Subject: Robot arm for our timber cells

Hello,

We build automated cells for timber yards and furniture makers. We need a floor-standing six-axis industrial robot arm, 1,500 a year. The first cells cut stools straight from the log with an electric chainsaw on the arm. Later cells will lift logs, so the arm must carry 150 kg and reach 2.7 m from its first axis to the centre of its wrist.

Logs lie all round the arm, so it has to cover a full circle. The three main axes should reach at least 100°/s and the wrist axes 150°/s. It must return to a cut within 0.5 mm either way. If the control fails during a slew at full speed with full load, something solid has to stop the arm.

Our floor frames exist. They have eight M24 threads on a 1,006 mm circle, 9° to each side of the four diagonals. Tools fit ISO 9409-1-125-6-M10. Our cabinet supplies 400 V three-phase and 13.5 kW. The cranes on site allow 1,400 kg for the complete arm with its saw.

The saw is an ordinary 230 V, 2 kW machine with a 500 mm bar. Operators tighten the chain several times a shift, and that must not shift the bar, or every cut has to be taught again. Sawdust gets everywhere, so the drives must be shut in. After a motor change our fitters should find each axis's zero again on site, without surveying gear.

We are aiming at a works cost below €30,000 without the cabinet. How and where the parts are made is up to you.

Regards,
Cell engineering

## Design

**What 150 kg does to each joint**

The reach is 350 + 1,250 + 1,100 = 2,700 mm: shoulder offset, link arm and forearm. The flange stands 230 mm beyond the wrist centre, so the load hangs 2.93 m from A1, 2.58 m from A2 and 1.33 m from A3.

On A2 the payload alone gives 150 × 9.81 × 2.58 = 3.8 kNm. The arm's own weight adds about 4.9 kNm, an estimate until castings are weighed. A3 needs about 2.8 kNm: 2.0 from the payload and 0.8 from a wrist of about 75 kg. With the wrist bent square, A4 and A5 each hold 150 × 9.81 × 0.23 = 340 Nm.

Play decides the type of gear. One arc minute at A1 is 0.85 mm at the flange, which rules out ordinary planetary heads with several. All six axes get bought cycloidal reducers with their own main bearings.

The cost aim asks for few motor sizes. One 8.2 kW motor (26 Nm, 62 peak) serves A1 to A3, and one 2.8 kW motor (7 Nm, 16 peak) serves A4 to A6, with a hollow rotor on A6. With ratios of 255, 265, 250, 220, 240 and 155 and 85% efficiency, the rated torques are 5,640, 5,860, 5,520, 1,310, 1,430 and 920 Nm. Only A2 falls short.

**Holding the arm up**

A2 would need 8.7 kNm with the arm level and has 5.86. A larger drive would cost more and load the cabinet whenever it holds the arm out. A balancer takes the difference.

A hydraulic cylinder pulls on a horn of the link arm, 237 mm from A2. Its annulus (60 mm bore, 32 mm rod) is 2,023 mm². At 132 bar it pulls 26.7 kN on a lever of 228 mm, or 6.1 kNm. That leaves A2 about 2.6 kNm level and an estimated 3.5 kNm at worst. With the link arm upright the line of pull passes within 2 mm of A2, so the torque vanishes where it is not wanted.

A coil spring loses on weight. Going from 16 to 27 kN over 270 mm, it stores about 9 kJ, which at 700 MPa takes about 45 kg of wire. The whole hydraulic unit is estimated at 36 kg.

Four M10 tie rods clamp the honed barrel between two blocks, so nothing is welded and the bore stays true. At the 250 bar of the rupture disc, 25 MPa × π/4 × (75² − 32²) = 90 kN tries to part them. The rods are drawn to 25 kN each, 100 kN in all. Tightened by torque they may get a fifth less, 80 kN, so their stretch must be measured.

**A full circle, and a solid stop**

A fixed lug under the column would meet a 56 mm pin at 166° each way, 332° in all, which is less than a circle. So the lug sits on a loose ring. The pin drags the ring 20° further onto a buffer, and the stop comes at 186°, just past the working range of ±185°.

At 123°/s the payload carries ½ × 150 × 6.3² = 3.0 kJ. The stretched arm adds an estimated 2.9 kJ: 1.1 in the wrist, 1.1 in the forearm and the drives at the elbow, 0.7 in link arm and column. The A1 motor's rotor and the 85-tooth wheel turn 255 and 60 times as fast as the arm and add about 0.7 and 0.8 kJ, which makes 7.4 kJ. Each polyurethane buffer, 100 × 160 mm, takes only 6 kJ over 88 mm and ends at 150 kN. The pin pushes the lug's flank on a lever of 265 mm, against the buffer's 357, and sees 150 × 357/265 = 202 kN.

The A1 motor stands 157.5 mm off the axis and drives through a 20:85 gear pair. This frees the centre for a cable tube of 78 mm bore. The cables have 0.7 m to twist in, 264° per metre at the end of the range; they are bought for 360°.

**Wrist motors behind the elbow**

Three 11 kg motors at the wrist would load A2 with 760 Nm and A3 with 360 Nm. Behind the elbow they load A2 with about 300 Nm and relieve A3 by 100 Nm. The price is a longer drive train.

Three nested shafts of 64, 43 and 22 mm run through the forearm. The outer two are belt driven, 24:44, and the inner one directly. A4's reducer sits at the neck. A5 and A6 go on through spiral bevel gears and a belt under each side of the fork. The 22 mm shaft spans 550 mm between bearings and whirls near 8,900 rpm; it runs at 5,660 with A6 at full speed.

**Iron up to the elbow, aluminium beyond it**

Base, column and link arm are sand-cast ductile iron. The cost aim decides this: welded boxes of these shapes need jigs, long seams and stress relief at 1,500 a year. The link arm is hollow with 11 mm walls. In aluminium at the same size it would bend about 2.4 times as far.

Beyond the elbow each kilogram counts on A2 and A3, so forearm, fork, swivel housing and wrist covers are cast in A356; iron would weigh 2.6 times as much. The bodies of link arm and forearm lean in by at least 1.5° from the parting line. Castings have mostly 4 mm of stock on machined faces, and the larger ones have holes by which they are screwed down for milling.

The shafts are turned, and those that plug together have hobbed splines. Flat pieces are laser cut. The skirt halves are vacuum formed and the balancer's hood is injection moulded, both in ABS.

**Holding the saw by its bar**

Clamping the saw's body is the obvious way, but then tightening the chain pushes the bar out by up to 20 mm. Instead, two M10 screws hold the bar to a welded aluminium adapter, and the saw's body slides on the bar. The tip stays where it was taught. A clamp for the saw's trigger isn't in the model yet and must be added.

The saw's lead passes the wrist in two retractile spirals, from forearm to fork and from fork to adapter.

**Putting it together and looking after it**

The A1 reducer joins column and base on a turnover stand. Base and column are bolted down, then link arm and forearm are craned on with their reducers. The wrist is built on a bench and plugs into the forearm's shafts through three splined sleeves. The wrist motors with their belts, balancer, cables and saw follow.

The gear rooms have screw plugs for filling and draining. Each axis has a gauge cartridge that stands over a notched pin on the next link in one known position.

**Check against the brief**

- Payload 150 kg: met on static drive torque. The castings' fatigue life, and the main bearings' tilting capacity for loads that hang far beyond the flange, are to be tested.
- Reach 2.7 m: met, 2,700 mm.
- Full circle: met, 370°.
- Speed: met, 112°/s on the slowest main axis and 172°/s on the slowest wrist axis. A5's motor then turns at 6,880 of its 7,000 rpm, or 6,935 with A4 turning as well, for short moves only.
- Return within 0.5 mm: to be tested.
- Stop during a slew: missed. Even with the drive cut, the buffer's 6 kJ stand against about 7.4 kJ. A motor still driving at its peak would add 13.4 kNm × 0.246 rad = 3.3 kJ and overrun the buffer further. The pin sees at least 202 kN × 62.5 mm / 17,240 mm³ = 730 MPa, above the 650 MPa at which tempered bar of this size may yield, so it may need renewing after a full crash. Before release the A1 buffers must be made strong enough for a driven crash, at least 7.4 + 3.3 = 10.7 kJ over the same 88 mm. They will push harder, so the pin, the ring and the walls behind the buffers must be worked out anew.
- Floor frame and tool face: met, eight 26 mm holes on 2 × 503 = 1,006 mm, 9° off the diagonals, and six M10 threads on 125 mm.
- Supply: 400 V met. The motors add up to 33 kW and the saw takes 2 kW, so 13.5 kW holds only as an average over the cycle; to be tested. The buyer must still say what peaks the cabinet bears and whether it feeds the saw's 230 V.
- Mass below 1,400 kg: met by estimate, 1,255 kg with saw and adapter.
- Chain tightened without moving the bar: met, the saw's body slides up to 20 mm instead.
- Drives shut in: met by layout; dust entry to be tested.
- Zero found on site: met, by a hand gauge on all six axes.
- Cost: not costed; to be worked out against €30,000 before release. Two motor sizes, iron castings, and one cross shaft used three times serve it.

Weak spots remain. If the balancer loses its gas, A2 is over its rated torque, so a gauge shows the pressure. A gauge won't keep the arm from sinking on someone: before release a pressure switch must be added to stop it, and A2's brake must be proved to hold it without the balancer, which takes at least 8,700 / 265 = 33 Nm at the motor. The model still has the 6 kJ buffers on A1, with the pin, ring and walls to match, and lacks the pressure switch. The buffers of A2, A3 and A5 are made for drive torque and must be renewed after a crash at speed. On A2 the payload alone then brings ½ × 150 × 5.2² = 2.0 kJ; that the stops behind these buffers hold isn't shown and must be worked out before release. A4 and A6 have no solid stop and rely on the control; whether that is enough is a question for the buyer. Nothing grips the lead's spirals between their ends, so guides must be added to keep them off the chain. The first large castings should be X-rayed at their heavy hubs.

design.py (build123d, millimetres) builds the pieces and their assembly, and ends with product, the parts list, where each made piece names the folder of its shop programs. Part 1 of 6:

FILE: design.py
"""Six-axis industrial robot, 150 kg payload, 2.7 m reach, with an electric chainsaw on its flange."""

import math
from bisect import bisect
from collections import namedtuple
from functools import cache
from itertools import accumulate

from build123d import *


# ---------------------------------------------------------------- axes
SHOULDER_X, SHOULDER_Z = 350, 750
LINK_LENGTH = 1250
ARM_LENGTH, ARM_DROP = 1100, 55
WRIST_LENGTH = 230
A1, A2, A3, A4, A5, A6 = 16, -54, 69, -40, 116, 132
RANGES = {"A1": (-185, 185), "A2": (-146, 0), "A3": (-120, 155), "A4": (-350, 350), "A5": (-125, 125), "A6": (-350, 350)}
SPEEDS = {"A1": 123, "A2": 115, "A3": 112, "A4": 179, "A5": 172, "A6": 219}
RATIOS = {"A1": 255, "A2": 265, "A3": 250, "A4": 220, "A5": 240, "A6": 155}
ZEROING = {"A2": -90, "A3": 90}  # here, with the other axes at 0, each gauge cartridge stands over its notch
PAYLOAD = 150

# ---------------------------------------------------------------- standards and fits
PITCH = {3: 0.5, 4: 0.7, 5: 0.8, 6: 1, 8: 1.25, 10: 1.5, 12: 1.75, 14: 1.5, 16: 2, 18: 1.5, 20: 1.5, 24: 3, 30: 1, 32: 1.5}  # M14, M18, M20, M30, M32: fine, for ports, plugs, the ring nut and glands
CLEARANCE = {3: 3.4, 4: 4.5, 5: 5.5, 6: 6.6, 8: 9, 10: 11, 12: 13.5, 16: 17.5, 24: 26}  # ISO 273
HEADS = {3: (5.5, 2.5), 4: (7, 3), 5: (8.5, 4), 6: (10, 5), 8: (13, 6), 10: (16, 8), 12: (18, 10), 16: (24, 14)}  # ISO 4762: head, key
KEYS = {14: (5, 5, 3), 17: (5, 5, 3), 24: (8, 7, 4), 30: (6, 4, 2.5), 32: (10, 8, 5), 40: (8, 5, 3), 60: (8, 5, 3)}  # DIN 6885, the low form on tubes: width, height, depth in the shaft
SHAFT_CLIPS = {17: (16.2, 1, 21, 3.8), 40: (37.5, 1.75, 47, 6), 60: (57, 2, 69, 7.4)}  # DIN 471: groove, thickness, outside, lugs
BORE_CLIPS = {40: (42.5, 1.75, 34, -5.8), 55: (58, 2, 48, -6.8)}  # DIN 472: groove, thickness, inside, lugs
SHAFT_RINGS, BORE_RINGS = {17: (16.2, 1.2, 19.7, 0), 40: (38.5, 1.5, 43.1, 0)}, {30: (31.2, 1.2, 27.7, 0)}  # snap rings SW and SB, without lugs, between the nested shafts
BEARINGS = {"6203": (17, 40, 12), "3006": (30, 55, 19), "3903": (17, 30, 10), "61903": (17, 30, 7), "61808": (40, 52, 7), "61812": (60, 78, 10), "61818": (90, 115, 13)}  # ISO 15
BEARING_SEALS = {"3006": "", "61818": "-2RS"}  # the others are greased for life behind seals that do not rub
DOUBLE_ROW = ("3006", "3903")  # angular contact, with 0.01 of end play (C2)
SHAFT_NUTS, NUT_PITCH = {12: ("KM1", 22, 4), 17: ("KM3", 28, 5)}, 1  # DIN 981: outside, thickness
SHIM_T, SHIMS = 0.5, {14: 20, 17: 24, 28: 40, 30: 37, 45: 55}  # inside: outside; each is picked from 0.2 to 0.8, in steps of 0.02
NEEDLES = {"HK1712": (17, 23, 12), "HK2512": (25, 32, 12)}
SEALS = {20: (28, 6), 24: (40, 7), 25: (35, 7), 42: (52, 7), 50: (65, 8), 65: (80, 8), 90: (110, 12)}  # radial lip seals by their shaft: outside, width
CHAMFER = 0.5
LEAD_ANGLE, MILLED_LEAD_ANGLE = 20, 30  # of the lead-ins that seals pass over, DIN 3760 and ISO 5597
PLAY = 0.04  # off the shaft of a slip or running fit
PILOT_PLAY = 0.04  # H7/h6 on the pilots of motors, reducers and housings: a sun gear runs within 0.04 of its reducer's axis
TIGHT = 0.016  # on the shaft of a bearing seat, or off its bore
DIAMOND_LAND, DIAMOND_PLAY = 1.6, 0.05  # a diamond pin's head bears on two lands: it clocks a piece, and lets the hole lie 0.11 nearer or further
DIAMOND_TIGHT = 0.03  # its shank is s6, pressed into H7
STOCK = 4  # on the machined faces of castings
DRAFT = 2

# ---------------------------------------------------------------- bought drives, their insides
Reducer = namedtuple("Reducer", "flange body carrier length front back sun crank_r pins dowel_r bolt_r bolt group case_r case_bolt case_bolts kg")
REDUCERS = {  # the ratio is pins x planet / sun; A4 has no planets: its hollow shaft is the eccentric, and 121 pins give 120:1
    "A1": Reducer(480, 400, 330, 130, 62, 92, 116, 122, 54, 106, 140, 16, 4, 222, 12, 20, 95),
    "A2": Reducer(476, 370, 304, 140, 45, 75, 50, 88, 105, 97, 128, 16, 4, 220, 16, 18, 102),
    "A3": Reducer(350, 284, 236, 115, 40, 65, 50, 72, 133, 76, 100, 16, 4, 160, 12, 16, 46),
    "A4": Reducer(216, 170, 138, 85, 18, 38, 56, 0, 121, 45, 59, 8, 4, 97, 8, 12, 12),
    "A5": Reducer(216, 170, 138, 60, 16, 32, 25, 42, 56, 45, 59, 8, 4, 97, 8, 12, 10),
    "A6": Reducer(188, 150, 122, 70, 22, 38, 24, 37, 74, 32, 51, 8, 3, 85, 8, 12, 9),
}
Motor = namedtuple("Motor", "side length flange pilot circle bolt shaft collar reach key rated peak kg")
MAIN_MOTOR = Motor(190, 320, 16, 180, 215, 12, 32, 31, 66, 28, 26, 62, 26)
WRIST_MOTOR = Motor(155, 180, 12, 130, 165, 10, 24, 24, 75, 40, 7, 16, 11)
MOTOR_SEAL = (40, 52, 7)  # shaft, outside, width of the DIN 3760 lip seal in the A1 and A2 motors, whose flanges face gear oil
GEAR_EFFICIENCY = 0.85
A6_SOCKET = 22  # depth of the spline in the A6 motor's hollow shaft

# ---------------------------------------------------------------- end stops and zeroing
A1_BUFFER_D, A1_BUFFER_H = 100, 160
BUFFER_D, BUFFER_H, WRIST_BUFFER_D, WRIST_BUFFER_H = 50, 30, 30, 15  # rated torque presses each with 13 MPa at most; they are renewed after a crash
GAUGE_REACH, LONG_GAUGE_REACH, GAUGE_GAP, NOTCH_H, NOTCH_DEPTH = 16, 39, 1, 10, 6  # a cartridge's feeler rests clear of the notched pin until the probe pushes it down
HOLDER_T, HOLDER_W, HOLDER_SCREWS = 6, 20, [(-73, 0), (-60, 0)]  # from the cartridge

# ---------------------------------------------------------------- base
FOOT_R, FOOT_FLAT, FOOT_HEIGHT = 535, 492, 100
FOOT_BOLT_R, FOOT_BOLT_SPREAD, FOOT_SEAT_Z = 503, 9, 40
A1_SEAT_Z, BASE_PLATE = 200, 35
WINDOW_R, WINDOW_D = 315, 130
SKIRT_R, SKIRT_TOP_R, SKIRT_TOP, SKIRT_WALL, SKIRT_SEAM, SKIRT_SCREW_Z = 460, 405, 332, 2.2, 1, (130, 290)
SKIRT_RIBS = (60, 120, 240, 300)
A1_GAUGE_R, A1_GAUGE_ANGLE, A1_GAUGE_Z = 394, SKIRT_RIBS[1], 351
DRAG_BORE, DRAG_D, DRAG_Z, DRAG_T, DRAG_LUG_W, DRAG_STOP_R, DRAG_SWING = 402, 450, 217, 25, 76, 357, 20  # the column's pin drags this ring onto a buffer at 186 degrees either way
DRAG_HEAD_W, DRAG_HEAD_SLANT, BUTTRESS_T, BUTTRESS_WEB, BUTTRESS_L = 96, 16, 24, 30, 150  # the lug's head meets each buffer square
DRAG_PLAY = 1.5  # the ring stays free under its keepers in the thickest rolled plate of EN 10029 class A
DRAG_PAD_ANGLES = (55, 125, 235, 305)  # the ring's lug stays clear of its pads over the whole stroke of a buffer
STOP_PIN_R, STOP_PIN_D, STOP_PIN_GRIP, STOP_BOSS_R = 273, 56, 76, 52
A1_DRAIN_R, A1_DRAIN_ANGLE, DRAIN_PLUG_Z = 80, 60, 22
PANEL_X, PANEL_Z, PANEL_W, PANEL_H, PANEL_T = -515, 47, 320, 82, 6
MOTOR_SOCKET_AT, MOTOR_SOCKET_HOLE, MOTOR_SOCKET_SCREWS = -55, (112, 35), (130, 32)  # size 24 B of EN 175301-801
ROUND_SOCKETS, EARTH_SPOT = [(48, 0), (92, 0)], (124, 0)

# ---------------------------------------------------------------- rotating column
DECK_R, DECK_TOP_R, DECK_Z, DECK_TOP, DECK_WALL = 410, 335, 338, 420, 16
DECK_FLAT = 400  # the gate is milled off here, and the casting lies on the flats to be bored
GEAR_MODULE, PINION_TEETH, WHEEL_TEETH, PINION_WIDTH, BACKLASH = 3, 20, 85, 36, 0.15
A1_MOTOR_X, A1_MOTOR_Z = -GEAR_MODULE * (PINION_TEETH + WHEEL_TEETH) / 2, 424
CHEEK_R, CHEEK_Y, CHEEK_FLOOR_Y, CHEEK_BACK_Y, CHEEK_POCKET_R, CHEEK_EDGE = 278, 15, 48, 150, 244, 3
A2_FACE_Y, A2_MOTOR_Y = -60, 145
PIVOT_X, PIVOT_Y, PIVOT_Z = -450, -226, 670
LUG_R, LUG_GAP, LUG_T, EYE_BOSS_R = 72, 160, 26, 16
PAD_GAP, PAD_R, END_FLOAT = 152, 30, 0.4  # milled pads between the lugs guide the counterbalance sideways
RIB_T, RIB_ANGLES, RIB_FILLET, RIBBED_WALL_R = 24, (232, 252), 10, 250  # ribs under the deck lead the counterbalance's 27 kN from the lugs into the A1 flange ring
CHEEK_RIBS = (CHEEK_Y, CHEEK_BACK_Y)  # both faces of the cheek go on under the deck as ribs, which lead the arm's moments into that ring
STOP_R, STOP_W, STOP_H, STOP_FROM, STOP_TO = 258, 25, 90, -85, 25
STOP_SCREWS, STOP_SCREW_STEP = 6, 19
BUFFER_Y, A2_GAUGE_ANGLE, A2_GAUGE_Y = -47, 8, -64
DECK_RIB, DECK_RIB_T = [(-112, -322, 436), (22, -386, 350)], 20  # runs from the outer lug's toe down to the rim
DECK_CLAMPS, DECK_PAD_Z = [(140, -115), (140, -210)], 422
CHEEK_EYE = (170, 60, 978)
DECK_EYE = (-150, 250)

# ---------------------------------------------------------------- link arm: x from A2 to A3
LINK_WALL = 11
LINK_ROWS = [(-80, -378, -122, -172, 160, 3.8, 0), (40, -388, -112, -184, 172, 3.8, 0), (180, -392, -116, -184, 168, 3.7, 0), (340, -392, -130, -172, 155, 3.6, 0),
             (520, -392, -148, -158, 146, 3.6, 0), (760, -392, -174, -143, 136, 3.6, 0), (1000, -392, -198, -134, 128, 3.6, 0), (1120, -392, -200, -144, 138, 3.8, 0), (1250, -392, -200, -158, 158, 4, 0),
             (1412, -392, -200, -160, 160, 4, 0)]
LINK_ENDS = dict(start=(45, "flat"), end=(156, "y"))
A2_HUB_R, A3_HUB_R, A3_FACE_Y, A3_FLOOR_Y = 198, 168, -190, -222
SCOOP = [(1078, -400), (1165, -352), (1265, -290), (1350, -248), (1440, -232)]
HORN_X, HORN_Z, HORN_R, HORN_W, HORN_SLOT = -25, 236, 54, 150, 68  # the rod eye floats on its pin, 5 clear of each cast face
SECTOR_FROM, SECTOR_TO, SECTOR_R, DOG_ANGLE = 34, 120, 272, 9
LINK_CLAMPS, LINK_PAD_Y = [(150, 5, 14), (620, 48, 0), (1035, 32, 8)], -394  # x, z, slant
CORE_HOLE_X, CORE_HOLE_Z, CORE_HOLE_D = 570, -22, 46
LINK_BOSSES = [(500, -60), (615, -60)]
ELBOW_STOP_R, ELBOW_STOP_FROM, ELBOW_STOP_TO, ELBOW_BUFFER_Y, ELBOW_RIB_R, A3_GAUGE_Y = 215, -9, 44, -158, 227, -174

# ---------------------------------------------------------------- forearm: x from A3 to the wrist
ARM_WALL, ARM_REAR, ARM_FRONT, NECK_R = 12, -200, 600, 112
ARM_ROWS = [(ARM_REAR - STOCK, -322, 212, -112, 112, 6, 0), (-110, -286, 206, -112, 112, 5, 0), (50, -232, 172, -112, 112, 4, 0), (220, -190, 122, -112, 112, 3, 0),
            (380, -170, 80, -112, 112, 2.3, 0), (500, -167, 62, -112, 112, 2, 0), (ARM_FRONT + STOCK, -167, 57, -112, 112, 2, 0)]
A3_BOSS_R, A3_MOTOR_Y = 178, 120
MOTOR_PLATE_T, MOTOR_PITCH = 20, 162  # the centre distance of a belt 600-8M
PLATE_SCREWS = [(y, z) for y in (-94, 94) for z in (-55, 55)]
PLATE_DOWELS = [(-94, 0), (94, 0)]  # for a dowel and a diamond pin; reamed with the shafts' bearing seat and with the A6 motor's pilot, they hold the two within 0.04
SLIDE_T, SLIDE_STEP, SLIDE_IN, SLIDE_OUT, JACK_Y, JACK_GAP = 12, 80, 4, 2, 98, 16  # the A4 and A5 motors stand on slides, which jack bolts push outward to tension their belts
SLIDE_SCREWS = [(y * way, z) for way in (-1, 1) for y, z in ((91, 0), (28, 90))]  # from the motor's axis
BULKHEAD_X, FRONT_BULKHEAD_X = -134, 517
HOUSING_SPIGOT, HOUSING_BOLT_R, HOUSING_FLOOR = 110, 70, 14
BRACKET_X, BRACKET_Y, BRACKET_T = 310, -116, 6
BRACKET_SCREWS, ARM_CLAMPS = [(-25, 10), (25, 10)], [(15, 136, -14), (-5, 70, 0)]
RISER_L, RISER_W, RISER_H = 76, 40, 60  # lifts the harness over the A3 buffers' rib and the link arm's rim

# ---------------------------------------------------------------- wrist: origin where A4, A5 and A6 meet
FORK_REAR, FORK_INNER, FORK_FLOOR, FORK_OUTER, FORK_RIM = -360, 97, 114, 152, 17
FORK_ROWS = [(FORK_REAR - STOCK, -79, 79, -79, 79, 2, 0), (-335, -84, 84, -80, 80, 2.1, 0), (-295, -112, 118, -80, 80, 2.6, 0), (-250, -134, 136, -78, 78, 3.2, 0), (-150, -138, 138, -72, 72, 3.6, 0)]
A5_BEVEL_X, A6_BEVEL_X, A5_BELT, A6_BELT = -263, -195, 720, 584
A6_SIDE, A5_SIDE = [(-215, 0, 68), (0, 0, 83)], [(A5_BEVEL_X, 0, 66), (0, 0, 108)]
COVER_H, COVER_WALL, COVER_SEAT = 21, 6, 8
COVER_PLUG = (-85, -31)  # over the belt, whose tension is read through it
BEVEL_MODULE, BEVEL_TEETH, BEVEL_WIDTH, BEVEL_TOE, BEVEL_BACK, SPIRAL = 2.5, 24, 12, 21, 44, 35
BEVEL_KEY, BEVEL_SEAT, BEVEL_END = (34, 16), 23, 15.5  # from the apex: a gear's key and its length, where its seat ends, and where the thread of its nut ends
RING_NUT_D, RING_NUT_FLATS, RING_NUT_T = 39, 36, 6  # the A5 gear's nut has to clear the mating gear
BEVEL_LEAD = 330  # a spiral gear turns as it slides into mesh
SLEEVE_D, SLEEVE_NOSE, SLEEVE_SEAT, SLEEVE_BOLT_R, OUTER_BEARING = 66, 39, 96, 39, FORK_INNER
THROAT_BOSS_R, THROAT_BOSS_H = 50, 10  # closes the A6 sleeve's flange seat toward the fork's throat
PULLEY_FROM, PULLEY_TO = 109, 148
BELT_PITCH, BELT_LINE, BELT_BACK, BELT_W, TOOTH_W = 8, 0.69, 2.2, 20, 22  # HTD 8M
GROOVE_R, GROOVE_DEPTH, GROOVE_FLANK, GROOVE_TIP = 2.7, 3.5, 9, 0.9  # ISO 13050 H8M
WRIST_TEETH, MOTOR_TEETH, ARM_TEETH = 24, 24, 44  # the A4 and A5 shafts run at 3,580 and 3,750 rpm at most
A5_PULLEY_X, A4_PULLEY_X = -196, -166
A6_SHAFT_D, A6_REAR_X, A6_STEADY_X = 22, -120, 430  # ground, with 2.75 of room all round; between these bearings it whirls at 8,900 rpm, and it runs at 5,660 at most
COUPLING_X, SPLINE_MODULE, SPLINE_L, SPLINE_NECK, SPLINE_PLAY = 549, 1, 14, 11, 0.05  # the wrist plugs into three splined sleeves here
IDLER_THROW, IDLER_HUB, IDLER_SEAT = 6, 30, 124  # turning the eccentric hub takes up 3 mm of belt
CLAMP_RING_T = 5  # steel rings spread the preload of the bolt rings that bear on aluminium
A5_STOP, A5_STOP_R, SWIVEL_NECK_R = 126.5, 155, 94  # the swivel's neck meets a buffer in the fork's throat
A4_GAUGE_R, A5_GAUGE_R, A5_GAUGE_EAR = 116, 122, 12
FLANGE_T, FLANGE_D, FLANGE_RECESS, FLANGE_BOLT_R = 23, 160, 80, 62.5  # ISO 9409-1-125-6-M10

# ---------------------------------------------------------------- counterbalance: x from the rear pivot along the rod
BORE, ROD_D, BARREL_D, PIN_D, BUSH_D = 60, 32, 76, 40, 48
BLOCK, BLOCK_W = 96, 100
MANIFOLD_X, MANIFOLD_T, MANIFOLD_W, MANIFOLD_H, PORT_Z, GALLERY = 410, 50, 104, 236, 90, 22
GLAND_T, GLAND_BOLT_R, PISTON_L, ROD_THREAD, PISTON_THREAD, ROD_SPANNER = 14, 41, 46, 34, 28, 27
SPIGOT_D, BASE_SEAT, MANIFOLD_SEAT, GLAND_D, O_CORD, O_LEAD = 75, 5, 14, 65, 3, 1.2  # the piston's lip passes the gland's seat and its galleries 2.2 clear
TIE_D, TIE_L, TIE_GRIP, TIE_PITCH = 10, 490, 16, 70  # nothing is welded: four tie rods at 25 kN each, with full-height lock nuts of class 10, clamp the honed barrel, and the rupture disc lets 90 kN pull on them
ROD_NECK, ROD_NECK_L = 30, 12  # the spanner flats lie on this neck, which the seals pass without touching
ROD_L = 386  # the piston is 15 short of the gland when the A2 buffer is squeezed to half
CUP_T, CUP_W, GUIDE_T, GUIDE_W, WIPER_D, WIPER_W = 4, 6.3, 1.5, 6.3, 42, 7  # seal grooves ISO 5597, guide rings ISO 10766, wiper seat ISO 6195 B
ROD_SEALS, ROD_GUIDES, PISTON_SEAL, PISTON_GUIDES = (-34, -20), (-46, -6), -26, (-42, -10)  # where their grooves begin
PIN_HEAD_D, PIN_HEAD_T, KEEPER = 68, 8, [(27, 0)]  # a screw holds each pin's head on its milled seat
CAST_ROOM = 5  # the circlip on a pin's far end is a second safeguard, this far from the cast face
EYE_R, EYE_W, EYE_SHANK = 40, 57, 78
GAS_BAR = 65  # oil is filled to 80 bar with the link arm upright; level, 132 bar hold 6,100 Nm and leave A2 3,500 Nm at most, with or without payload
BUSH_PLAY = 0.1  # pressing the bush in closes it by 0.05
HOOD_WALL, HOOD_EDGE, HOOD_CORNER = 3, -112, 40
HOOD_ROWS = [(-198, 55, 62), (-160, 67, 112), (-45, 73, 122), (30, 73, 122), (200, 78, 147), (332, 86, 148), (352, 98, 156), (445, 98, 156), (482, 88, 130), (500, 72, 66)]  # x, half width, top
HOOD_POSTS = [(0, 0), (MANIFOLD_X + 22, -32), (MANIFOLD_X + 22, 32)]
HOOD_SWELL = [(235, 72, 10), (265, 89, 20), (345, 93, 30)]  # along each flank, ahead of the column's lugs: x, half width, top

# ---------------------------------------------------------------- converter box, hoses, saw
BOX_X, BOX_L, BOX_W, BOX_H, BOX_Z, BOX_WALL, BOX_CORNER, LID_T = -505, 410, 200, 160, 532, 4, 24, 4
BOX_Y = PIVOT_Y - LUG_GAP / 2 - LUG_T - 3
BOX_SCREWS = [(-460, 494), (-375, 494), (-290, 494)]
BOARD_W, BOARD_H, BOARD_T, BOARD_HOLES, BOARD_LIFT = 150, 100, 1.6, (140, 90), 10
RESOLVER_SOCKETS, DATA_SOCKET = [(22 * k - 55, -38) for k in range(6)], (60, 25)
LID_GLANDS = [(62, -40), (20, -40)]
TOOL_HOSE_D, HARNESS_D, WRIST_HOSE_D, LEAD_D, CLIP_T = 62, 48, 24, 7, 2
CLAMP_LIFT, CLAMP_FOOT, CLAMP_SCREWS = 47, 8, [(-28, 0), (28, 0)]
CUFF_L, CUFF_WALL, LEAD_GRIP, CUFF_SCREWS = 72, 4, 12, [(-28, -9), (-28, 9)]  # the tool hose ends in a cuff, whose rubber insert grips the saw's lead
PROTECTOR_D, PROTECTOR_L = 86, 46  # wear rings on the tool hose's loop
COIL_R, A4_COIL, A6_COIL = 13, (7, 26), (14, 8, 6, 4)  # the lead's two retractile spirals: radius, and turns from station to station
DISC_D, DISC_T, TUBE, TUBE_WALL, KNEE_X, KNEE_Z, KNEE, BEAM_L = 210, 30, 35, 3, 115, -22, 34, 265
SAW_X, SPACER_T, BAR_SCREWS = 194, 8, [(-20, 0), (20, 0)]
SPACER_L, CRUSH_D = 68, 18
BAR_L, BAR_W, BAR_T, CHAIN_H = 492, 98, 4, 8
SAW_FACE, SAW_COVER_Y, KNOB_Z, WHEEL_X, WHEEL_Z = 18, 32, 66, 40, 52
BAR_TAIL_Z, SPROCKET_Z, SPROCKET_D = 80, 146, 36  # a 3/8 inch chain of 72 drive links runs round the bar's nose and the body's sprocket
CHAIN_GAUGE, CHAIN_GROOVE, CHAIN_TANG = 1.6, 1.7, 5  # its drive links run in a groove of the bar and of the sprocket
CHAIN_SLACK, CHAIN_TAKE_UP = 3, 20  # the bar stays on the beam, and the saw's body slides on it: toward the nose to fit a chain, away from it to tension one
BAR_STUD_D, BAR_SLOT_W, GUIDE_STUD_Z = 8, 8.2, 88  # two steel studs guide the body in the bar's slot
SAW_NUT_Y, SAW_NUT_D, SAW_COVER_GAP, CHAIN_ROOM = 21, 22, 0.5, 3  # the cover stands off the body, so that its nut squeezes the bar
TENSIONER_Y, TENSIONER_D, TENSIONER_GEAR, TENSIONER_PLAY = 14, 5, 12, 0.2  # the wheel turns a self-locking M5 screw in the cover through two mitre gears
BAR_PEG_X, BAR_PEG_Z, BAR_PEG_D, PEG_BLOCK_L, PEG_BLOCK_H = 26, 92, 8, 16, 12  # the screw draws a block, whose peg stands in a hole of the bar

X, Y, Z = Vector(1, 0, 0), Vector(0, 1, 0), Vector(0, 0, 1)
ON_FLOOR = (Align.CENTER, Align.CENTER, Align.MIN)


# ================================================================ sculpted bodies
def cross_section(x, y0, y1, z0, z1, n, mid, slope, side):
    """The outline across X at x: y0 to y1 wide at height mid, z0 to z1 high. n: 2 an ellipse, 3 full, 6 nearly square; (above, below) if they differ. Both halves lean in from mid by slope, the draft."""
    y, half, edges = (y0 + y1) / 2, (y1 - y0) / 2, []
    for high, power in zip((z1 - mid, z0 - mid), n if isinstance(n, tuple) else (n, n)):
        if abs(high) < 1e-6:
            edges.append(Edge.make_line((x, y1, mid), (x, y0, mid)))
            continue
        lean = min(slope * abs(high), 0.6 * half)
        turns = [k * math.pi / 400 for k in range(401)]
        rise = [abs(math.sin(t)) ** (2 / power) if 0 < k < 400 else 0 for k, t in enumerate(turns)]
        fine = [Vector(x, y + (half - lean * r) * math.copysign(abs(math.cos(t)) ** (2 / power), math.cos(t)), mid + high * r) for t, r in zip(turns, rise)]
        run = [0, *accumulate((b - a).length for a, b in zip(fine, fine[1:]))]
        spots = [(bisect(run, s := run[-1] * k / 12) - 1, s) for k in range(1, 12)]
        points = [fine[0], *(fine[i] + (fine[i + 1] - fine[i]) * ((s - run[i]) / (run[i + 1] - run[i])) for i, s in spots), fine[-1]]
        ways = [Vector(0, -lean, way * high).normalized() * (run[-1] / 12) for way in (1, -1)]
        edges.append(Edge.make_spline(points, ways, parameters=list(range(13)), scale=False))
    return Wire([edges[side < 0], Edge.make_line((x, y0, mid), (x, y1, mid))] if side else edges)


def rounded(s, depth, how):
    """Rows that close the end s over depth: a "dome", a barrel about "y" or "z" (which narrows at its tip, for draft), or "flat" with an edge of that radius."""
    x, y0, y1, z0, z1, n, mid = s
    y, out = (y0 + y1) / 2, []
    for f in (0.12, 0.2, 0.3, 0.4, 0.5, 0.6, 0.7, 0.8, 0.87, 0.93, 0.97, 0.99, 1):
        fy, fz = {"dome": (f, f), "y": (1, f), "z": (f, 1 - (1 - f) ** 4 * 1.3), "flat": (1, 1)}[how]
        edge = abs(depth) * (1 - f) * (how == "flat")
        out.append((x + depth * (1 - math.sqrt(1 - f * f)), y + (y0 - y) * fy + edge, y + (y1 - y) * fy - edge, mid + (z0 - mid) * fz + edge, mid + (z1 - mid) * fz - edge, n, mid))
    return out


def even(rows):
    """Rows at even steps, on curves that pass through the given ones and never overshoot them: a loft through uneven sections bulges."""
    flat = [(*r[:5], *(r[5] if isinstance(r[5], tuple) else (r[5], r[5])), r[6]) for r in rows]
    steps = [math.hypot(b[0] - a[0], max(abs(v - u) for u, v in zip(a[1:5], b[1:5]))) for a, b in zip(flat, flat[1:])]
    rates = [[(v - u) / h for u, v in zip(a, b)] for a, b, h in zip(flat, flat[1:], steps)]
    slopes = [rates[0], *([2 * p * q / (p + q) if p * q > 0 else 0 for p, q in zip(a, b)] for a, b in zip(rates, rates[1:])), rates[-1]]
    out, count = [], min(max(round(sum(steps) / 15), 20), 40)
    for i in range(count):
        s, k = i * sum(steps) / (count - 1), 0
        while k < len(steps) - 1 and s > steps[k]:
            s, k = s - steps[k], k + 1
        t, h = s / steps[k], steps[k]
        r = [(1 + 2 * t) * (1 - t) ** 2 * a + t * (1 - t) ** 2 * h * p + t * t * (3 - 2 * t) * b + t * t * (t - 1) * h * q for a, b, p, q in zip(flat[k], flat[k + 1], slopes[k], slopes[k + 1])]
        out.append((*r[:5], (r[5], r[6]), r[7]))
    return out


def laid(rows, wall, start, end, past):
    rows = [(*r[:5], r[5] if len(r) > 5 else 2.5, r[6] if len(r) > 6 else (r[3] + r[4]) / 2) for r in rows]
    if wall:
        slope = lambda k, i: (rows[min(k + 1, len(rows) - 1)][i] - rows[max(k - 1, 0)][i]) / (rows[min(k + 1, len(rows) - 1)][0] - rows[max(k - 1, 0)][0])
        rows = [(r[0], *(r[i] + wall * math.hypot(1, slope(k, i)) * (1 if i % 2 else -1) for i in range(1, 5)), *r[5:]) for k, r in enumerate(rows)]
    for way, how in ((1, start), (-1, end)):
        first, rest = (rows[0], rows[1:]) if way > 0 else (rows[-1], rows[-2::-1])
        first = (first[0] + way * (wall if how else -past * bool(wall)), *first[1:])
        rows = ((rounded(first, way * max(how[0] - wall, 1), how[1]) if how else [first]) + rest)[::way]
    return even(rows)


def body(rows, wall=0.0, start=None, end=None, side=0, past=1.0, draft=1.5, at=Plane.XY):
    """A smooth solid along X through rows (x, y0, y1, z0, z1, n, mid); n and mid may be left off; mid = z0 (a flat bottom) is for solid bodies with square or dome ends only.
    start, end: (depth, "dome", "y", "z" or "flat") closes that end inside the first or last x, round or with an edge radius, and the next row lies further in than depth; None cuts it square and leaves it open.
    With wall: the room inside, which runs past an open end. side: 1 or -1 gives only what lies above or below mid; a room then reaches 1 past it, so that a half shell is the one less the other. at: where X, Y and Z lie."""
    rows = [(*r[:6], r[6] - side * bool(wall)) for r in laid(rows, wall, start, end, past)]
    near = [(rows[max(k - 1, 0)], rows[min(k + 1, len(rows) - 1)]) for k in range(len(rows))]
    steep = [min(math.hypot(1, max(abs(b[1] - a[1]), abs(b[2] - a[2])) / (b[0] - a[0])), 4) for a, b in near]
    return Solid.make_loft([at * cross_section(*r, math.tan(math.radians(draft)) * s, side) for r, s in zip(rows, steep)])


# ================================================================ sketches and features
def facing(point, way, across=None):
    """The plane of a face at point that looks toward way."""
    return Plane(point, across or (Y if abs(way.X) > 0.99 else X), way)


def flipped(plane, offset=0):
    return Plane(plane.origin + plane.z_dir * offset, plane.x_dir, -plane.z_dir)


def side(y):
    """A sketch plane at y, with x to the right and z up."""
    return Plane.XZ.offset(-y)


def polar(r, angle):
    return r * math.cos(math.radians(angle)), r * math.sin(math.radians(angle))


def ring(r, count, first=0):
    return [polar(r, first + 360 * k / count) for k in range(count)]


def corners(w, h, x=0):
    return [(x + a * w / 2, b * h / 2) for a, b in ((1, 1), (-1, 1), (-1, -1), (1, -1))]


def polygon(points):
    return Face(Wire.make_polygon(points))


def profile(points):
    """A half section (radius, height) to revolve about Z."""
    return Plane.XZ * polygon(points)


def spun(plane, points):
    return plane * Solid.revolve(profile(points), 360, Axis.Z)


def outline(circles, grow=0):
    """The tangent outline round circles (x, y, r), anticlockwise; a negative r is a hollow."""
    circles = [(Vector(x, y), r + grow) for x, y, r in circles]
    pairs = list(zip(circles, circles[1:] + circles[:1]))
    normals = [math.degrees(math.atan2((b - a).Y, (b - a).X) - math.acos((r - s) / (b - a).length)) for (a, r), (b, s) in pairs]
    edges = []
    for k, ((a, r), (b, s)) in enumerate(pairs):
        sweep = (normals[k] - normals[k - 1]) % 360 - 360 * (r < 0)
        edges.append(Edge.make_three_point_arc(*(a + Vector(polar(r, normals[k - 1] + sweep * f)) for f in (0, 0.5, 1))))
        edges.append(Edge.make_line(a + Vector(polar(r, normals[k])), b + Vector(polar(s, normals[k]))))
    return Face(Wire(edges))


def sector(r0, r1, start, end):
    arcs = [Edge.make_three_point_arc(*(polar(r, a) for a in (start, (start + end) / 2, end))) for r in (r0, r1)]
    return Face(Wire([*arcs, *(Edge.make_line(polar(r0, a), polar(r1, a)) for a in (start, end))]))


def pad(circles, y0, y1, edge):
    """A plate between two y, its edges rounded."""
    plate = Solid.extrude(side(y0) * outline(circles), Y * (y1 - y0))
    return plate.fillet(edge, plate.edges().filter_by(Plane.XZ))


def boss(plane, r, depth):
    """A cast boss with its stock, on the face plane."""
    return spun(plane, [(0, STOCK), (r, STOCK), (r + depth / 5, -depth), (0, -depth)])


def hexagon(flats, z=0):
    return Plane.XY.offset(z) * polygon(ring(flats / math.sqrt(3), 6))


def annulus(inside, outside, z0, z1):
    return profile([(inside / 2, z0), (outside / 2, z0), (outside / 2, z1), (inside / 2, z1)])


# A turned piece along Z: outside and inside are steps (diameter, up to z); grooves and recesses are (root diameter, from, to); leads are lead-ins (diameter, at z, rise).
Round = namedtuple("Round", "start outside inside grooves recesses leads", defaults=((), (), (), ()))


def contour(start, steps, sign=1, leads=()):
    """The (radius, z) corners of a row of steps, every sharp edge chamfered; sign is -1 in a bore."""
    points, z0 = [], start
    for k, (d, z1) in enumerate(steps):
        r = d / 2
        drop = [sign * (d - steps[j][0]) / 2 if 0 <= j < len(steps) else CHAMFER for j in (k - 1, k + 1)]
        rises = [next((rise for size, at, rise in leads if at == z and abs(size - d) <= CHAMFER), 0) for z in (z0, z1)]
        (a, run_a), (b, run_b) = ((rise, round(rise / math.tan(math.radians(LEAD_ANGLE)), 1)) if rise else [min(max(v, 0), CHAMFER)] * 2 for v, rise in zip(drop, rises))
        points += [(r - sign * a, z0), (r, z0 + run_a)] if a else [(r, z0)]
        points += [(r, z1 - run_b), (r - sign * b, z1)] if b else [(r, z1)]
        z0 = z1
    return [p for p, q in zip(points, [(-1, 0), *points]) if math.dist(p, q) > 1e-6]


def turn(piece):
    end = piece.outside[-1][1]
    bore = contour(piece.start, piece.inside, -1, piece.leads) if piece.inside else [(0, piece.start), (0, end)]
    revolve(profile(contour(piece.start, piece.outside, 1, piece.leads) + bore[::-1]), Axis.Z)
    for root, z0, z1 in piece.grooves:
        revolve(annulus(root, root + 20, z0, z1), Axis.Z, mode=Mode.SUBTRACT)
    for root, z0, z1 in piece.recesses:
        revolve(annulus(0, root, z0, z1), Axis.Z, mode=Mode.SUBTRACT)


def clip_groove(table, d, z, way):
    """The groove of a circlip that bears at z and lies toward way, against the groove's far flank."""
    root, thickness, *_ = table[d]
    return (root, *sorted((z - way * 0.1, z + way * thickness)))


def nut_relief(d, apex, way):
    """The thread's run-out under the toe of a bevel gear that lies toward way from its apex."""
    return (d - 1.6 * NUT_PITCH, *sorted((apex + way * BEVEL_TOE, apex + way * BEVEL_SEAT)))


# Machined features. plane is the finished face, its z out of the metal; core is the opening that is there already; lead is the rise of a seal's lead-in.
Cut = namedtuple("Cut", "kind name plane spots d depth core lead", defaults=(0, 0))
CENTRE = [(0, 0)]


def skimmed(name, plane, size, stock=STOCK):
    return Cut("skim", name, plane, CENTRE, size, stock)


def faced(name, plane, d, core=0, stock=STOCK):
    return Cut("face", name, plane, CENTRE, d, stock, core)


def bored(name, plane, d, depth, core=None, spots=CENTRE, lead=0):
    return Cut("bore", name, plane, spots, d, depth, d - 2 * STOCK if core is None else core, lead)


def led_in(name, plane, d, lead):
    """A lead-in on a bore that is cut from its other end."""
    return Cut("lead", name, plane, CENTRE, d, 6, d, lead)


def mouth(cut):
    """Width and depth of a bore's chamfer."""
    return (cut.lead, cut.lead / math.tan(math.radians(MILLED_LEAD_ANGLE))) if cut.lead else (CHAMFER, CHAMFER)


def sunk(name, plane, spots, d, stock=STOCK):
    return Cut("sink", name, plane, spots, d, stock)


def drilled(name, plane, spots, d, depth):
    return Cut("drill", name, plane, spots, d, depth)


def reamed(name, plane, spots, d, depth):
    return Cut("ream", name, plane, spots, d, depth)


def tapped(name, plane, spots, d, depth):
    return Cut("tap", name, plane, spots, d, depth)


def pilot_hole(cut):
    """Diameter and full depth of the hole that is drilled first."""
    if cut.kind == "tap":
        return cut.d - PITCH[cut.d], cut.depth + 2 * PITCH[cut.d]
    return (cut.d - 0.3, cut.depth + 1) if cut.kind == "ream" else (cut.d, cut.depth)


def drill_point(d):
    return d / 2 * math.tan(math.radians(20)) if d <= 25 else 0


def cutter(cut):
    if cut.kind == "skim":
        return Solid.extrude(polygon(corners(*cut.d)), Z * (cut.depth + 1))
    r = cut.d / 2
    if cut.kind in ("face", "sink"):
        points = [(0, cut.depth + 1), (r, cut.depth + 1), (r, 0), (0, 0)]
    elif cut.kind in ("bore", "lead"):
        points = [(0, 0), (r + mouth(cut)[0], 0), (r, -mouth(cut)[1]), (r, -cut.depth), (0, -cut.depth)]
    else:
        d, depth = pilot_hole(cut)
        points = [(0, 0), (r, 0), (r, -cut.depth), *([(d / 2, -cut.depth), (d / 2, -depth)] if d < cut.d else []), (0, -depth - drill_point(d) * (depth > d))]
    return Solid.revolve(profile(points), 360, Axis.Z)


def machine(cuts):
    for cut in cuts:
        tool = cutter(cut)
        add([cut.plane.location * Pos(*spot) * tool for spot in cut.spots], mode=Mode.SUBTRACT, clean=False)


def keyseat(d, z, length, under=0):
    """The closed seat of a key on the +X side of a shaft along Z."""
    width, depth = KEYS[d][0] - under, KEYS[d][2]
    shape = outline([((width - length) / 2, 0, width / 2), ((length - width) / 2, 0, width / 2)])
    extrude(facing((d / 2 - depth, 0, z), X, Z) * shape, depth + 1, X, mode=Mode.SUBTRACT)


def keyway_top(d):
    return d / 2 + KEYS[d][1] - KEYS[d][2] + 0.2


def keyway(d, z0, z1):
    extrude(Pos(0, 0, z0) * polygon(corners(keyway_top(d), KEYS[d][0], keyway_top(d) / 2)), z1 - z0, Z, mode=Mode.SUBTRACT)


def half_tooth(module, teeth, r, backlash=BACKLASH):
    """Half the angle of a 20 degree involute tooth at radius r."""
    involute = lambda a: math.tan(a) - a
    pitch_r, pressure = module * teeth / 2, math.radians(20)
    flank = math.acos(min(pitch_r * math.cos(pressure) / r, 1))
    return math.degrees((math.pi * module / 2 - backlash) / (2 * pitch_r) + involute(pressure) - involute(flank))


def spur(module, teeth, addendum=1, backlash=BACKLASH):
    root, tip = module * (teeth / 2 + addendum - 2.25), module * (teeth / 2 + addendum)
    flank = [(r, half_tooth(module, teeth, r, backlash)) for r in (root + (tip - root) * k / 6 for k in range(7))]
    edges = []
    for at in (360 * k / teeth for k in range(teeth)):
        up, down = [polar(r, at - a) for r, a in flank], [polar(r, at + a) for r, a in flank[::-1]]
        edges += [Edge.make_spline([Vector(p) for p in up]), Edge.make_three_point_arc(up[-1], polar(tip, at), down[0]), Edge.make_spline([Vector(p) for p in down]),
                  Edge.make_three_point_arc(down[-1], polar(root, at + 180 / teeth), polar(root, at + 360 / teeth - flank[0][1]))]
    return Face(Wire(edges))


def spline_teeth(d):
    return round(d / SPLINE_MODULE) - 2


def spline_neck(d, end, way):
    """The groove in which the hob runs out, behind the spline on a shaft's end that looks toward way."""
    return (d - 4.6 * SPLINE_MODULE, *sorted((end - way * SPLINE_L, end - way * (SPLINE_L + SPLINE_NECK))))


def spline(d, end, way):
    gaps = Face(Wire.make_circle(d / 2 + 1), [spur(SPLINE_MODULE, spline_teeth(d)).outer_wire()])
    extrude(Pos(0, 0, end) * gaps, SPLINE_L, Z * -way, mode=Mode.SUBTRACT)


# ================================================================ where the drives sit
# A reducer's plane is its carrier's face, with z into the reducer; a motor's is its flange, with z into the motor.
R1, R2, R3, R4, R5, R6 = REDUCERS.values()
A1_SEAT = facing((0, 0, A1_SEAT_Z), Z)
A2_SEAT, A2_IN_COLUMN = facing((0, A2_FACE_Y, 0), Y), facing((SHOULDER_X, A2_FACE_Y, SHOULDER_Z), Y)
A3_SEAT, A3_IN_ARM = facing((LINK_LENGTH, A3_FACE_Y, 0), Y), facing((0, A3_FACE_Y, 0), Y)
A4_SEAT, A4_IN_ARM = facing((FORK_REAR, 0, 0), -X), facing((ARM_LENGTH + FORK_REAR, 0, -ARM_DROP), -X)

A5_SEAT = facing((0, FORK_INNER, 0), -Y)
A6_SEAT = facing((WRIST_LENGTH - FLANGE_T, 0, 0), -X)
A1_MOTOR = facing((A1_MOTOR_X, 0, A1_MOTOR_Z), Z, -X)
A2_MOTOR = facing((SHOULDER_X, A2_MOTOR_Y, SHOULDER_Z), Y, -X)
A3_MOTOR = facing((0, A3_MOTOR_Y, 0), Y)
PANEL = facing((PANEL_X, 0, PANEL_Z), -X)
ARM_END = facing((ARM_REAR, 0, -ARM_DROP), -X)
ARM_AXIS = facing((0, 0, -ARM_DROP), X)
BRACKET = facing((BRACKET_X, BRACKET_Y, 0), -Y)
A5_CROSS, A6_CROSS, A6_IDLER = facing((A5_BEVEL_X, 0, 0), Y), facing((A6_BEVEL_X, 0, 0), -Y), facing((0, 0, 0), -Y)
A5_COVER, A6_COVER = facing((0, FORK_OUTER, 0), Y), facing((0, -FORK_OUTER, 0), -Y)
SLEEVE_SCREWS = ring(SLEEVE_BOLT_R, 4)
PANEL_SCREWS = corners(PANEL_W - 24, PANEL_H - 26)
STOP_SPOTS = [polar(STOP_R, (STOP_FROM + STOP_TO) / 2 + STOP_SCREW_STEP * (k - (STOP_SCREWS - 1) / 2)) for k in range(STOP_SCREWS)]


def carrier_spots(unit):
    """Three groups of screws, one in each post of the carrier."""
    step = 15 if unit.group == 4 else 20
    return [polar(unit.bolt_r, post + step * (k - (unit.group - 1) / 2)) for post in (0, 120, 240) for k in range(unit.group)]


def dowel_spot(unit):
    """The A5 carrier slides in between the fork's arms: it has a dowel and a diamond pin in place of a pilot."""
    return ring(unit.dowel_r, 3)[1:] if unit is R5 else [(unit.dowel_r, 0)]


def case_spots(unit):
    return ring(unit.case_r, unit.case_bolts, 180 / unit.case_bolts)


def motor_spots(motor):
    return ring(motor.circle / 2, 4, 45)


def clamp_plane(plane, x, y, slant):
    return Plane(plane.location * Pos(x, y) * Rot(0, 0, slant))


def notch_seat(gauge, reach=GAUGE_REACH, frame=Location()):
    """The face that carries the notched pin under a cartridge; frame leads from the cartridge's link to its neighbour."""
    return Plane(frame * gauge.offset(-reach - GAUGE_GAP - NOTCH_H).location)


def notch_hole(seat):
    return reamed("notched pin", seat, CENTRE, 8, NOTCH_DEPTH)


def oil_port(plane, depth, seat=40, stock=STOCK):
    return [sunk("oil plug seat", plane, CENTRE, seat, stock), tapped("oil plug", plane, CENTRE, 18, depth)]


# Each cartridge's seat, and its notch's on the next link
A1_GAUGE = Plane(Rot(0, 0, A1_GAUGE_ANGLE) * Pos(A1_GAUGE_R, 0, A1_GAUGE_Z))
A2_GAUGE = Plane(Rot(0, -A2_GAUGE_ANGLE, 0) * facing((STOP_R + STOP_W / 2, A2_GAUGE_Y, 0), X).location)
A3_GAUGE = facing((ELBOW_RIB_R, A3_GAUGE_Y, 0), X)
A4_GAUGE = facing((FORK_REAR + 10, 0, A4_GAUGE_R), Z)
A5_GAUGE = facing((0, FORK_INNER - 7 + LONG_GAUGE_REACH, A5_GAUGE_R), Y, Z)
A6_GAUGE = facing((WRIST_LENGTH - 10, FLANGE_D / 2 + NOTCH_H + GAUGE_GAP + GAUGE_REACH, 0), Y)
FLANGE_IN_HAND = facing((0, 0, 0), X, Z).location
A1_NOTCH, A4_NOTCH, A5_NOTCH = notch_seat(A1_GAUGE), notch_seat(A4_GAUGE), notch_seat(A5_GAUGE, LONG_GAUGE_REACH)
A2_NOTCH = notch_seat(A2_GAUGE, LONG_GAUGE_REACH, Rot(0, -ZEROING["A2"], 0))
A3_NOTCH = notch_seat(A3_GAUGE, LONG_GAUGE_REACH, Pos(LINK_LENGTH, 0, 0) * Rot(0, ZEROING["A3"], 0))
A6_NOTCH = notch_seat(A6_GAUGE, frame=FLANGE_IN_HAND.inverse() * Pos(-WRIST_LENGTH, 0, 0))


# ================================================================ base frame
FOOT_CORNERS = (45, 135, 225, 315)
FOOT_POCKET = [(FOOT_BOLT_R - 4, -80, 28), (FOOT_R + 40, -130, 28), (FOOT_R + 40, 130, 28), (FOOT_BOLT_R - 4, 80, 28)]
FOOT_BOLTS = [polar(FOOT_BOLT_R, corner + way * FOOT_BOLT_SPREAD) for corner in FOOT_CORNERS for way in (-1, 1)]
SKIRT_LEAN = math.degrees(math.atan2(SKIRT_R - SKIRT_TOP_R, SKIRT_TOP - FOOT_HEIGHT))


def skirt_point(z, inset=0):
    """(radius, z) on the skirt's cone, inset from its outside."""
    lean = math.radians(SKIRT_LEAN)
    return SKIRT_R - (z - FOOT_HEIGHT) * math.tan(lean) - inset / math.cos(lean), z


def under_skirt(inset):
    return spun(Plane.XY, [(0, 0), skirt_point(0, inset), skirt_point(SKIRT_TOP, inset), (0, SKIRT_TOP)])


SKIRT_SEATS = [Plane(Rot(0, 0, corner) * Pos(skirt_point(z, SKIRT_WALL)[0], 0, z) * Rot(0, 90 - SKIRT_LEAN, 0)) for corner in SKIRT_RIBS for z in SKIRT_SCREW_Z]
DRAG_FACES = [Pos(DRAG_STOP_R, way * DRAG_HEAD_W / 2) * Rot(0, 0, way * DRAG_HEAD_SLANT) for way in (-1, 1)]
A1_BUFFERS = [Plane(Rot(0, 0, way * DRAG_SWING) * face * facing((0, way * A1_BUFFER_H, DRAG_Z + DRAG_T / 2), Y * -way, Z).location) for way, face in zip((-1, 1), DRAG_FACES)]
A1_DRAIN = [polar(A1_DRAIN_R, A1_DRAIN_ANGLE)]
DRAG_PADS, DRAG_KEEPERS = Plane.XY.offset(DRAG_Z + DRAG_T + DRAG_PLAY), [polar(DRAG_D / 2 + 6, a) for a in DRAG_PAD_ANGLES]  # four wide washers keep the ring down
DRAIN_NIPPLE = facing((*A1_DRAIN[0], A1_SEAT_Z - BASE_PLATE), -Z)
DRAIN_PLUG = Plane(Pos(0, FOOT_FLAT, -STOCK) * Rot(DRAFT, 0, 0) * facing((0, 0, DRAIN_PLUG_Z + STOCK), Y).location)
BASE_PAD = facing((-205, 0, 154), -Z)
FOOT_SEAT = facing((0, 0, FOOT_SEAT_Z), Z)
BASE_DRAINS = drilled("drains", Plane.XY.offset(130), [polar(415, a + b) for a in (0, 180) for b in (-80, -22.5, 22.5, 80)], 8, 50)  # they also hold the casting down for milling
BASE_CUTS = [
    faced("floor face", facing((0, 0, 0), -Z), 2 * FOOT_R + 40, 900),
    sunk("seats of the carrier screws", flipped(A1_SEAT, -BASE_PLATE), carrier_spots(R1), 28),
    bored("A1 carrier seat", A1_SEAT.offset(STOCK), R1.carrier, STOCK, 80),
    bored("cable tube seat", A1_SEAT, 90, BASE_PLATE + STOCK),
    drilled("carrier screws", A1_SEAT, carrier_spots(R1), CLEARANCE[R1.bolt], BASE_PLATE + 1),
    reamed("carrier dowel", A1_SEAT, dowel_spot(R1), 8, BASE_PLATE + STOCK),
    drilled("oil drain", A1_SEAT, A1_DRAIN, 9, BASE_PLATE - 12),
    sunk("drain nipple seat", DRAIN_NIPPLE, CENTRE, 28),
    tapped("drain nipple", DRAIN_NIPPLE, CENTRE, 14, 13),
    tapped("drain plug", DRAIN_PLUG, CENTRE, 14, 23),
    faced("clamp pad", BASE_PAD, 84),
    tapped("clamp screws", BASE_PAD, CLAMP_SCREWS, 6, 11),
    bored("drag ring seat", DRAG_PADS.offset(2), DRAG_D + 0.8, DRAG_T + DRAG_PLAY + 2, DRAG_BORE - 4),
    sunk("keeper seats", DRAG_PADS, DRAG_KEEPERS, 24, 2),
    tapped("keeper screws", DRAG_PADS, DRAG_KEEPERS, 6, 12),
    sunk("notched pin seat", A1_NOTCH, CENTRE, 38),
    notch_hole(A1_NOTCH),
    *(tapped("buffer", p, CENTRE, 16, 26) for p in A1_BUFFERS),
    *(tapped("skirt screws", p, CENTRE, 6, 11) for p in SKIRT_SEATS),
    sunk("seats of the foot bolts", FOOT_SEAT, FOOT_BOLTS, 48),
    drilled("foot bolts", FOOT_SEAT, FOOT_BOLTS, CLEARANCE[24], FOOT_SEAT_Z + 0.5),
    drilled("locating holes", FOOT_SEAT.offset(3), ring(FOOT_BOLT_R, 2, 45), 30, FOOT_SEAT_Z + 3.5),
    skimmed("panel face", PANEL, (PANEL_W + 40, PANEL_H + 30), 6),
    tapped("panel screws", PANEL, PANEL_SCREWS, 6, 14),
]


@cache
def base_skin():
    with BuildPart() as skin:
        top = A1_SEAT_Z + STOCK
        half = profile([(0, -STOCK), (FOOT_R + 2, -STOCK), (FOOT_R, 46), (SKIRT_R + 12, FOOT_HEIGHT - 2), (440, FOOT_HEIGHT - 2), (205, top - 14), (185, top), (0, top)])
        revolve(half.fillet_2d(10, [v for v in half.vertices() if v.X > 1 and v.Z > 0]), Axis.Z)
        extrude(Pos(0, 0, -STOCK) * polygon(corners(2 * FOOT_FLAT, 2 * FOOT_FLAT)), 300, taper=DRAFT, mode=Mode.INTERSECT)
        for corner in FOOT_CORNERS:
            extrude(Pos(0, 0, FOOT_SEAT_Z + 2) * Rot(0, 0, corner) * outline(FOOT_POCKET), 70, taper=-5, mode=Mode.SUBTRACT)
        duct = outline([(x, y, 10) for x, y in corners(60, PANEL_W - 6, PANEL_X + 34)])  # carries the connector panel
        extrude(Pos(0, 0, -STOCK) * duct, FOOT_HEIGHT - 1, taper=DRAFT)
        rib_top = A1_NOTCH.origin.Z + STOCK  # four ribs carry the skirt, and four pads the drag ring
        rib = Solid.make_loft([Pos(0, 0, z) * polygon(corners(120, width, x)).outer_wire() for x, width, z in ((428, 26, FOOT_HEIGHT - 6), (440, 16, rib_top))])
        rib &= under_skirt(SKIRT_WALL)
        rest = spun(facing((DRAG_D / 2 - 4, 0, 0), Z), [(0, 170), (21, 170), (19, DRAG_PADS.origin.Z + 2), (0, DRAG_PADS.origin.Z + 2)])
        add([Rot(0, 0, angle) * solid for solid, angles in ((rib, SKIRT_RIBS), (rest, DRAG_PAD_ANGLES)) for angle in angles])
        r, foot = A1_BUFFER_D / 2, FOOT_HEIGHT - 5 - A1_BUFFERS[0].origin.Z
        wall = Solid.extrude(outline([(foot + 4, 4 - r, 3), (0, 0, r - 2), (foot + 4, r - 4, 3)]), -Z * BUTTRESS_T)
        web = profile([(r - 8, -4), (r - 8, -2 * BUTTRESS_T), (foot + 40, -BUTTRESS_L), (foot, -BUTTRESS_L), (foot, A1_BUFFER_H + 20), (foot + 45, A1_BUFFER_H + 20), (-r - 20, r), (-r - 4, -4)])
        buttress = wall + Solid.extrude(Pos(0, -BUTTRESS_WEB / 2) * web, Y * BUTTRESS_WEB)
        add([(p * buttress) & under_skirt(SKIRT_WALL + 4) for p in A1_BUFFERS])  # behind each buffer a wall, on a web that runs on under the buffer
    return skin.part


@cache
def base_room():
    with BuildPart() as room:
        under = A1_SEAT_Z - BASE_PLATE - 3
        half = profile([(0, -20), (473, -20), (470, 60), (438, 84), (246, under - 4), (160, under), (41, under), (41, A1_SEAT_Z + 20), (0, A1_SEAT_Z + 20)])
        revolve(half.fillet_2d(14, [v for v in half.vertices() if v.X > 200 and v.Z > 0]), Axis.Z)
        for corner in FOOT_CORNERS:
            extrude(Pos(0, 0, -30) * Rot(0, 0, corner) * outline(FOOT_POCKET, 16), 150, mode=Mode.SUBTRACT)
        with Locations((0, 0, 60)), PolarLocations(WINDOW_R, 4):
            Cylinder(WINDOW_D / 2, 125, align=ON_FLOOR)
        extrude(PANEL.offset(20) * outline([(x, y, 12) for x, y in corners(PANEL_W - 72, PANEL_H - 54)]), 120, X)
        add(boss(BASE_PAD, 40, 12), mode=Mode.SUBTRACT)
    return room.part


def make_base_frame():
    with BuildPart() as base:
        add(base_skin())
        add(base_room(), mode=Mode.SUBTRACT)
        machine([BASE_DRAINS, *BASE_CUTS])
    return base.part


# ================================================================ rotating column
A1_CASE, A2_CASE = flipped(A1_SEAT, R1.back), flipped(A2_IN_COLUMN, R2.back)
CHEEK = [(135, 415, 55), (290, 415, 55), (SHOULDER_X, SHOULDER_Z, CHEEK_R)]
CHEEK_FLOOR = facing((SHOULDER_X, CHEEK_FLOOR_Y, SHOULDER_Z), Y)
LUG = [(-330, DECK_Z + 24, 22), (-150, DECK_Z + 24, 22), (PIVOT_X, PIVOT_Z, LUG_R), (PIVOT_X - 44, 450, 40)]
LUG_FACE = side(BOX_Y)
LUG_PADS = [facing((PIVOT_X, PIVOT_Y - way * PAD_GAP / 2, PIVOT_Z), Y * way) for way in (1, -1)]
DECK_PADS = [facing((x, y, DECK_PAD_Z), Z) for x, y in DECK_CLAMPS]
DECK_HOLE = facing((0, 0, DECK_TOP), Z)
COLUMN_PLUGS = [facing((30, -150, DECK_PAD_Z), Z), *(facing((SHOULDER_X, A2_MOTOR_Y - 1, SHOULDER_Z + way * 150), Y) for way in (1, -1))]
STOP_PIN_SEAT = Plane(A1_CASE.location * Pos(-STOP_PIN_R, 0))
WEB_PAD = facing((5, 122, 672), -Y, Z)
# The sling points lie round the centre of mass of the folded robot, (-36, -32): on the outer lug, the cheek and the deck.
LIFTING_EYES = [facing(p, Z) for p in ((PIVOT_X, PIVOT_Y - LUG_GAP / 2 - EYE_BOSS_R - 0.5, PIVOT_Z + LUG_R + 2), CHEEK_EYE, (*DECK_EYE, DECK_PAD_Z))]
DECK_TOOLING = drilled("tooling holes", Plane.XY.offset(DECK_TOP), [polar(298, a) for a in (-35, -15, 45, 75, 105, 135, 158, 262)], 8, DECK_WALL + 6)  # hold the casting down for milling
WEB_TOOLING = drilled("tooling holes", side(122), [(-175, 475), (-160, 545), (-95, 640), (-25, 735), (15, 610), (15, 470), (-110, 470), (-50, 550)], 8, 18)  # likewise
COLUMN_EARTH = [(0, 29)]  # on the rear clamp's pad
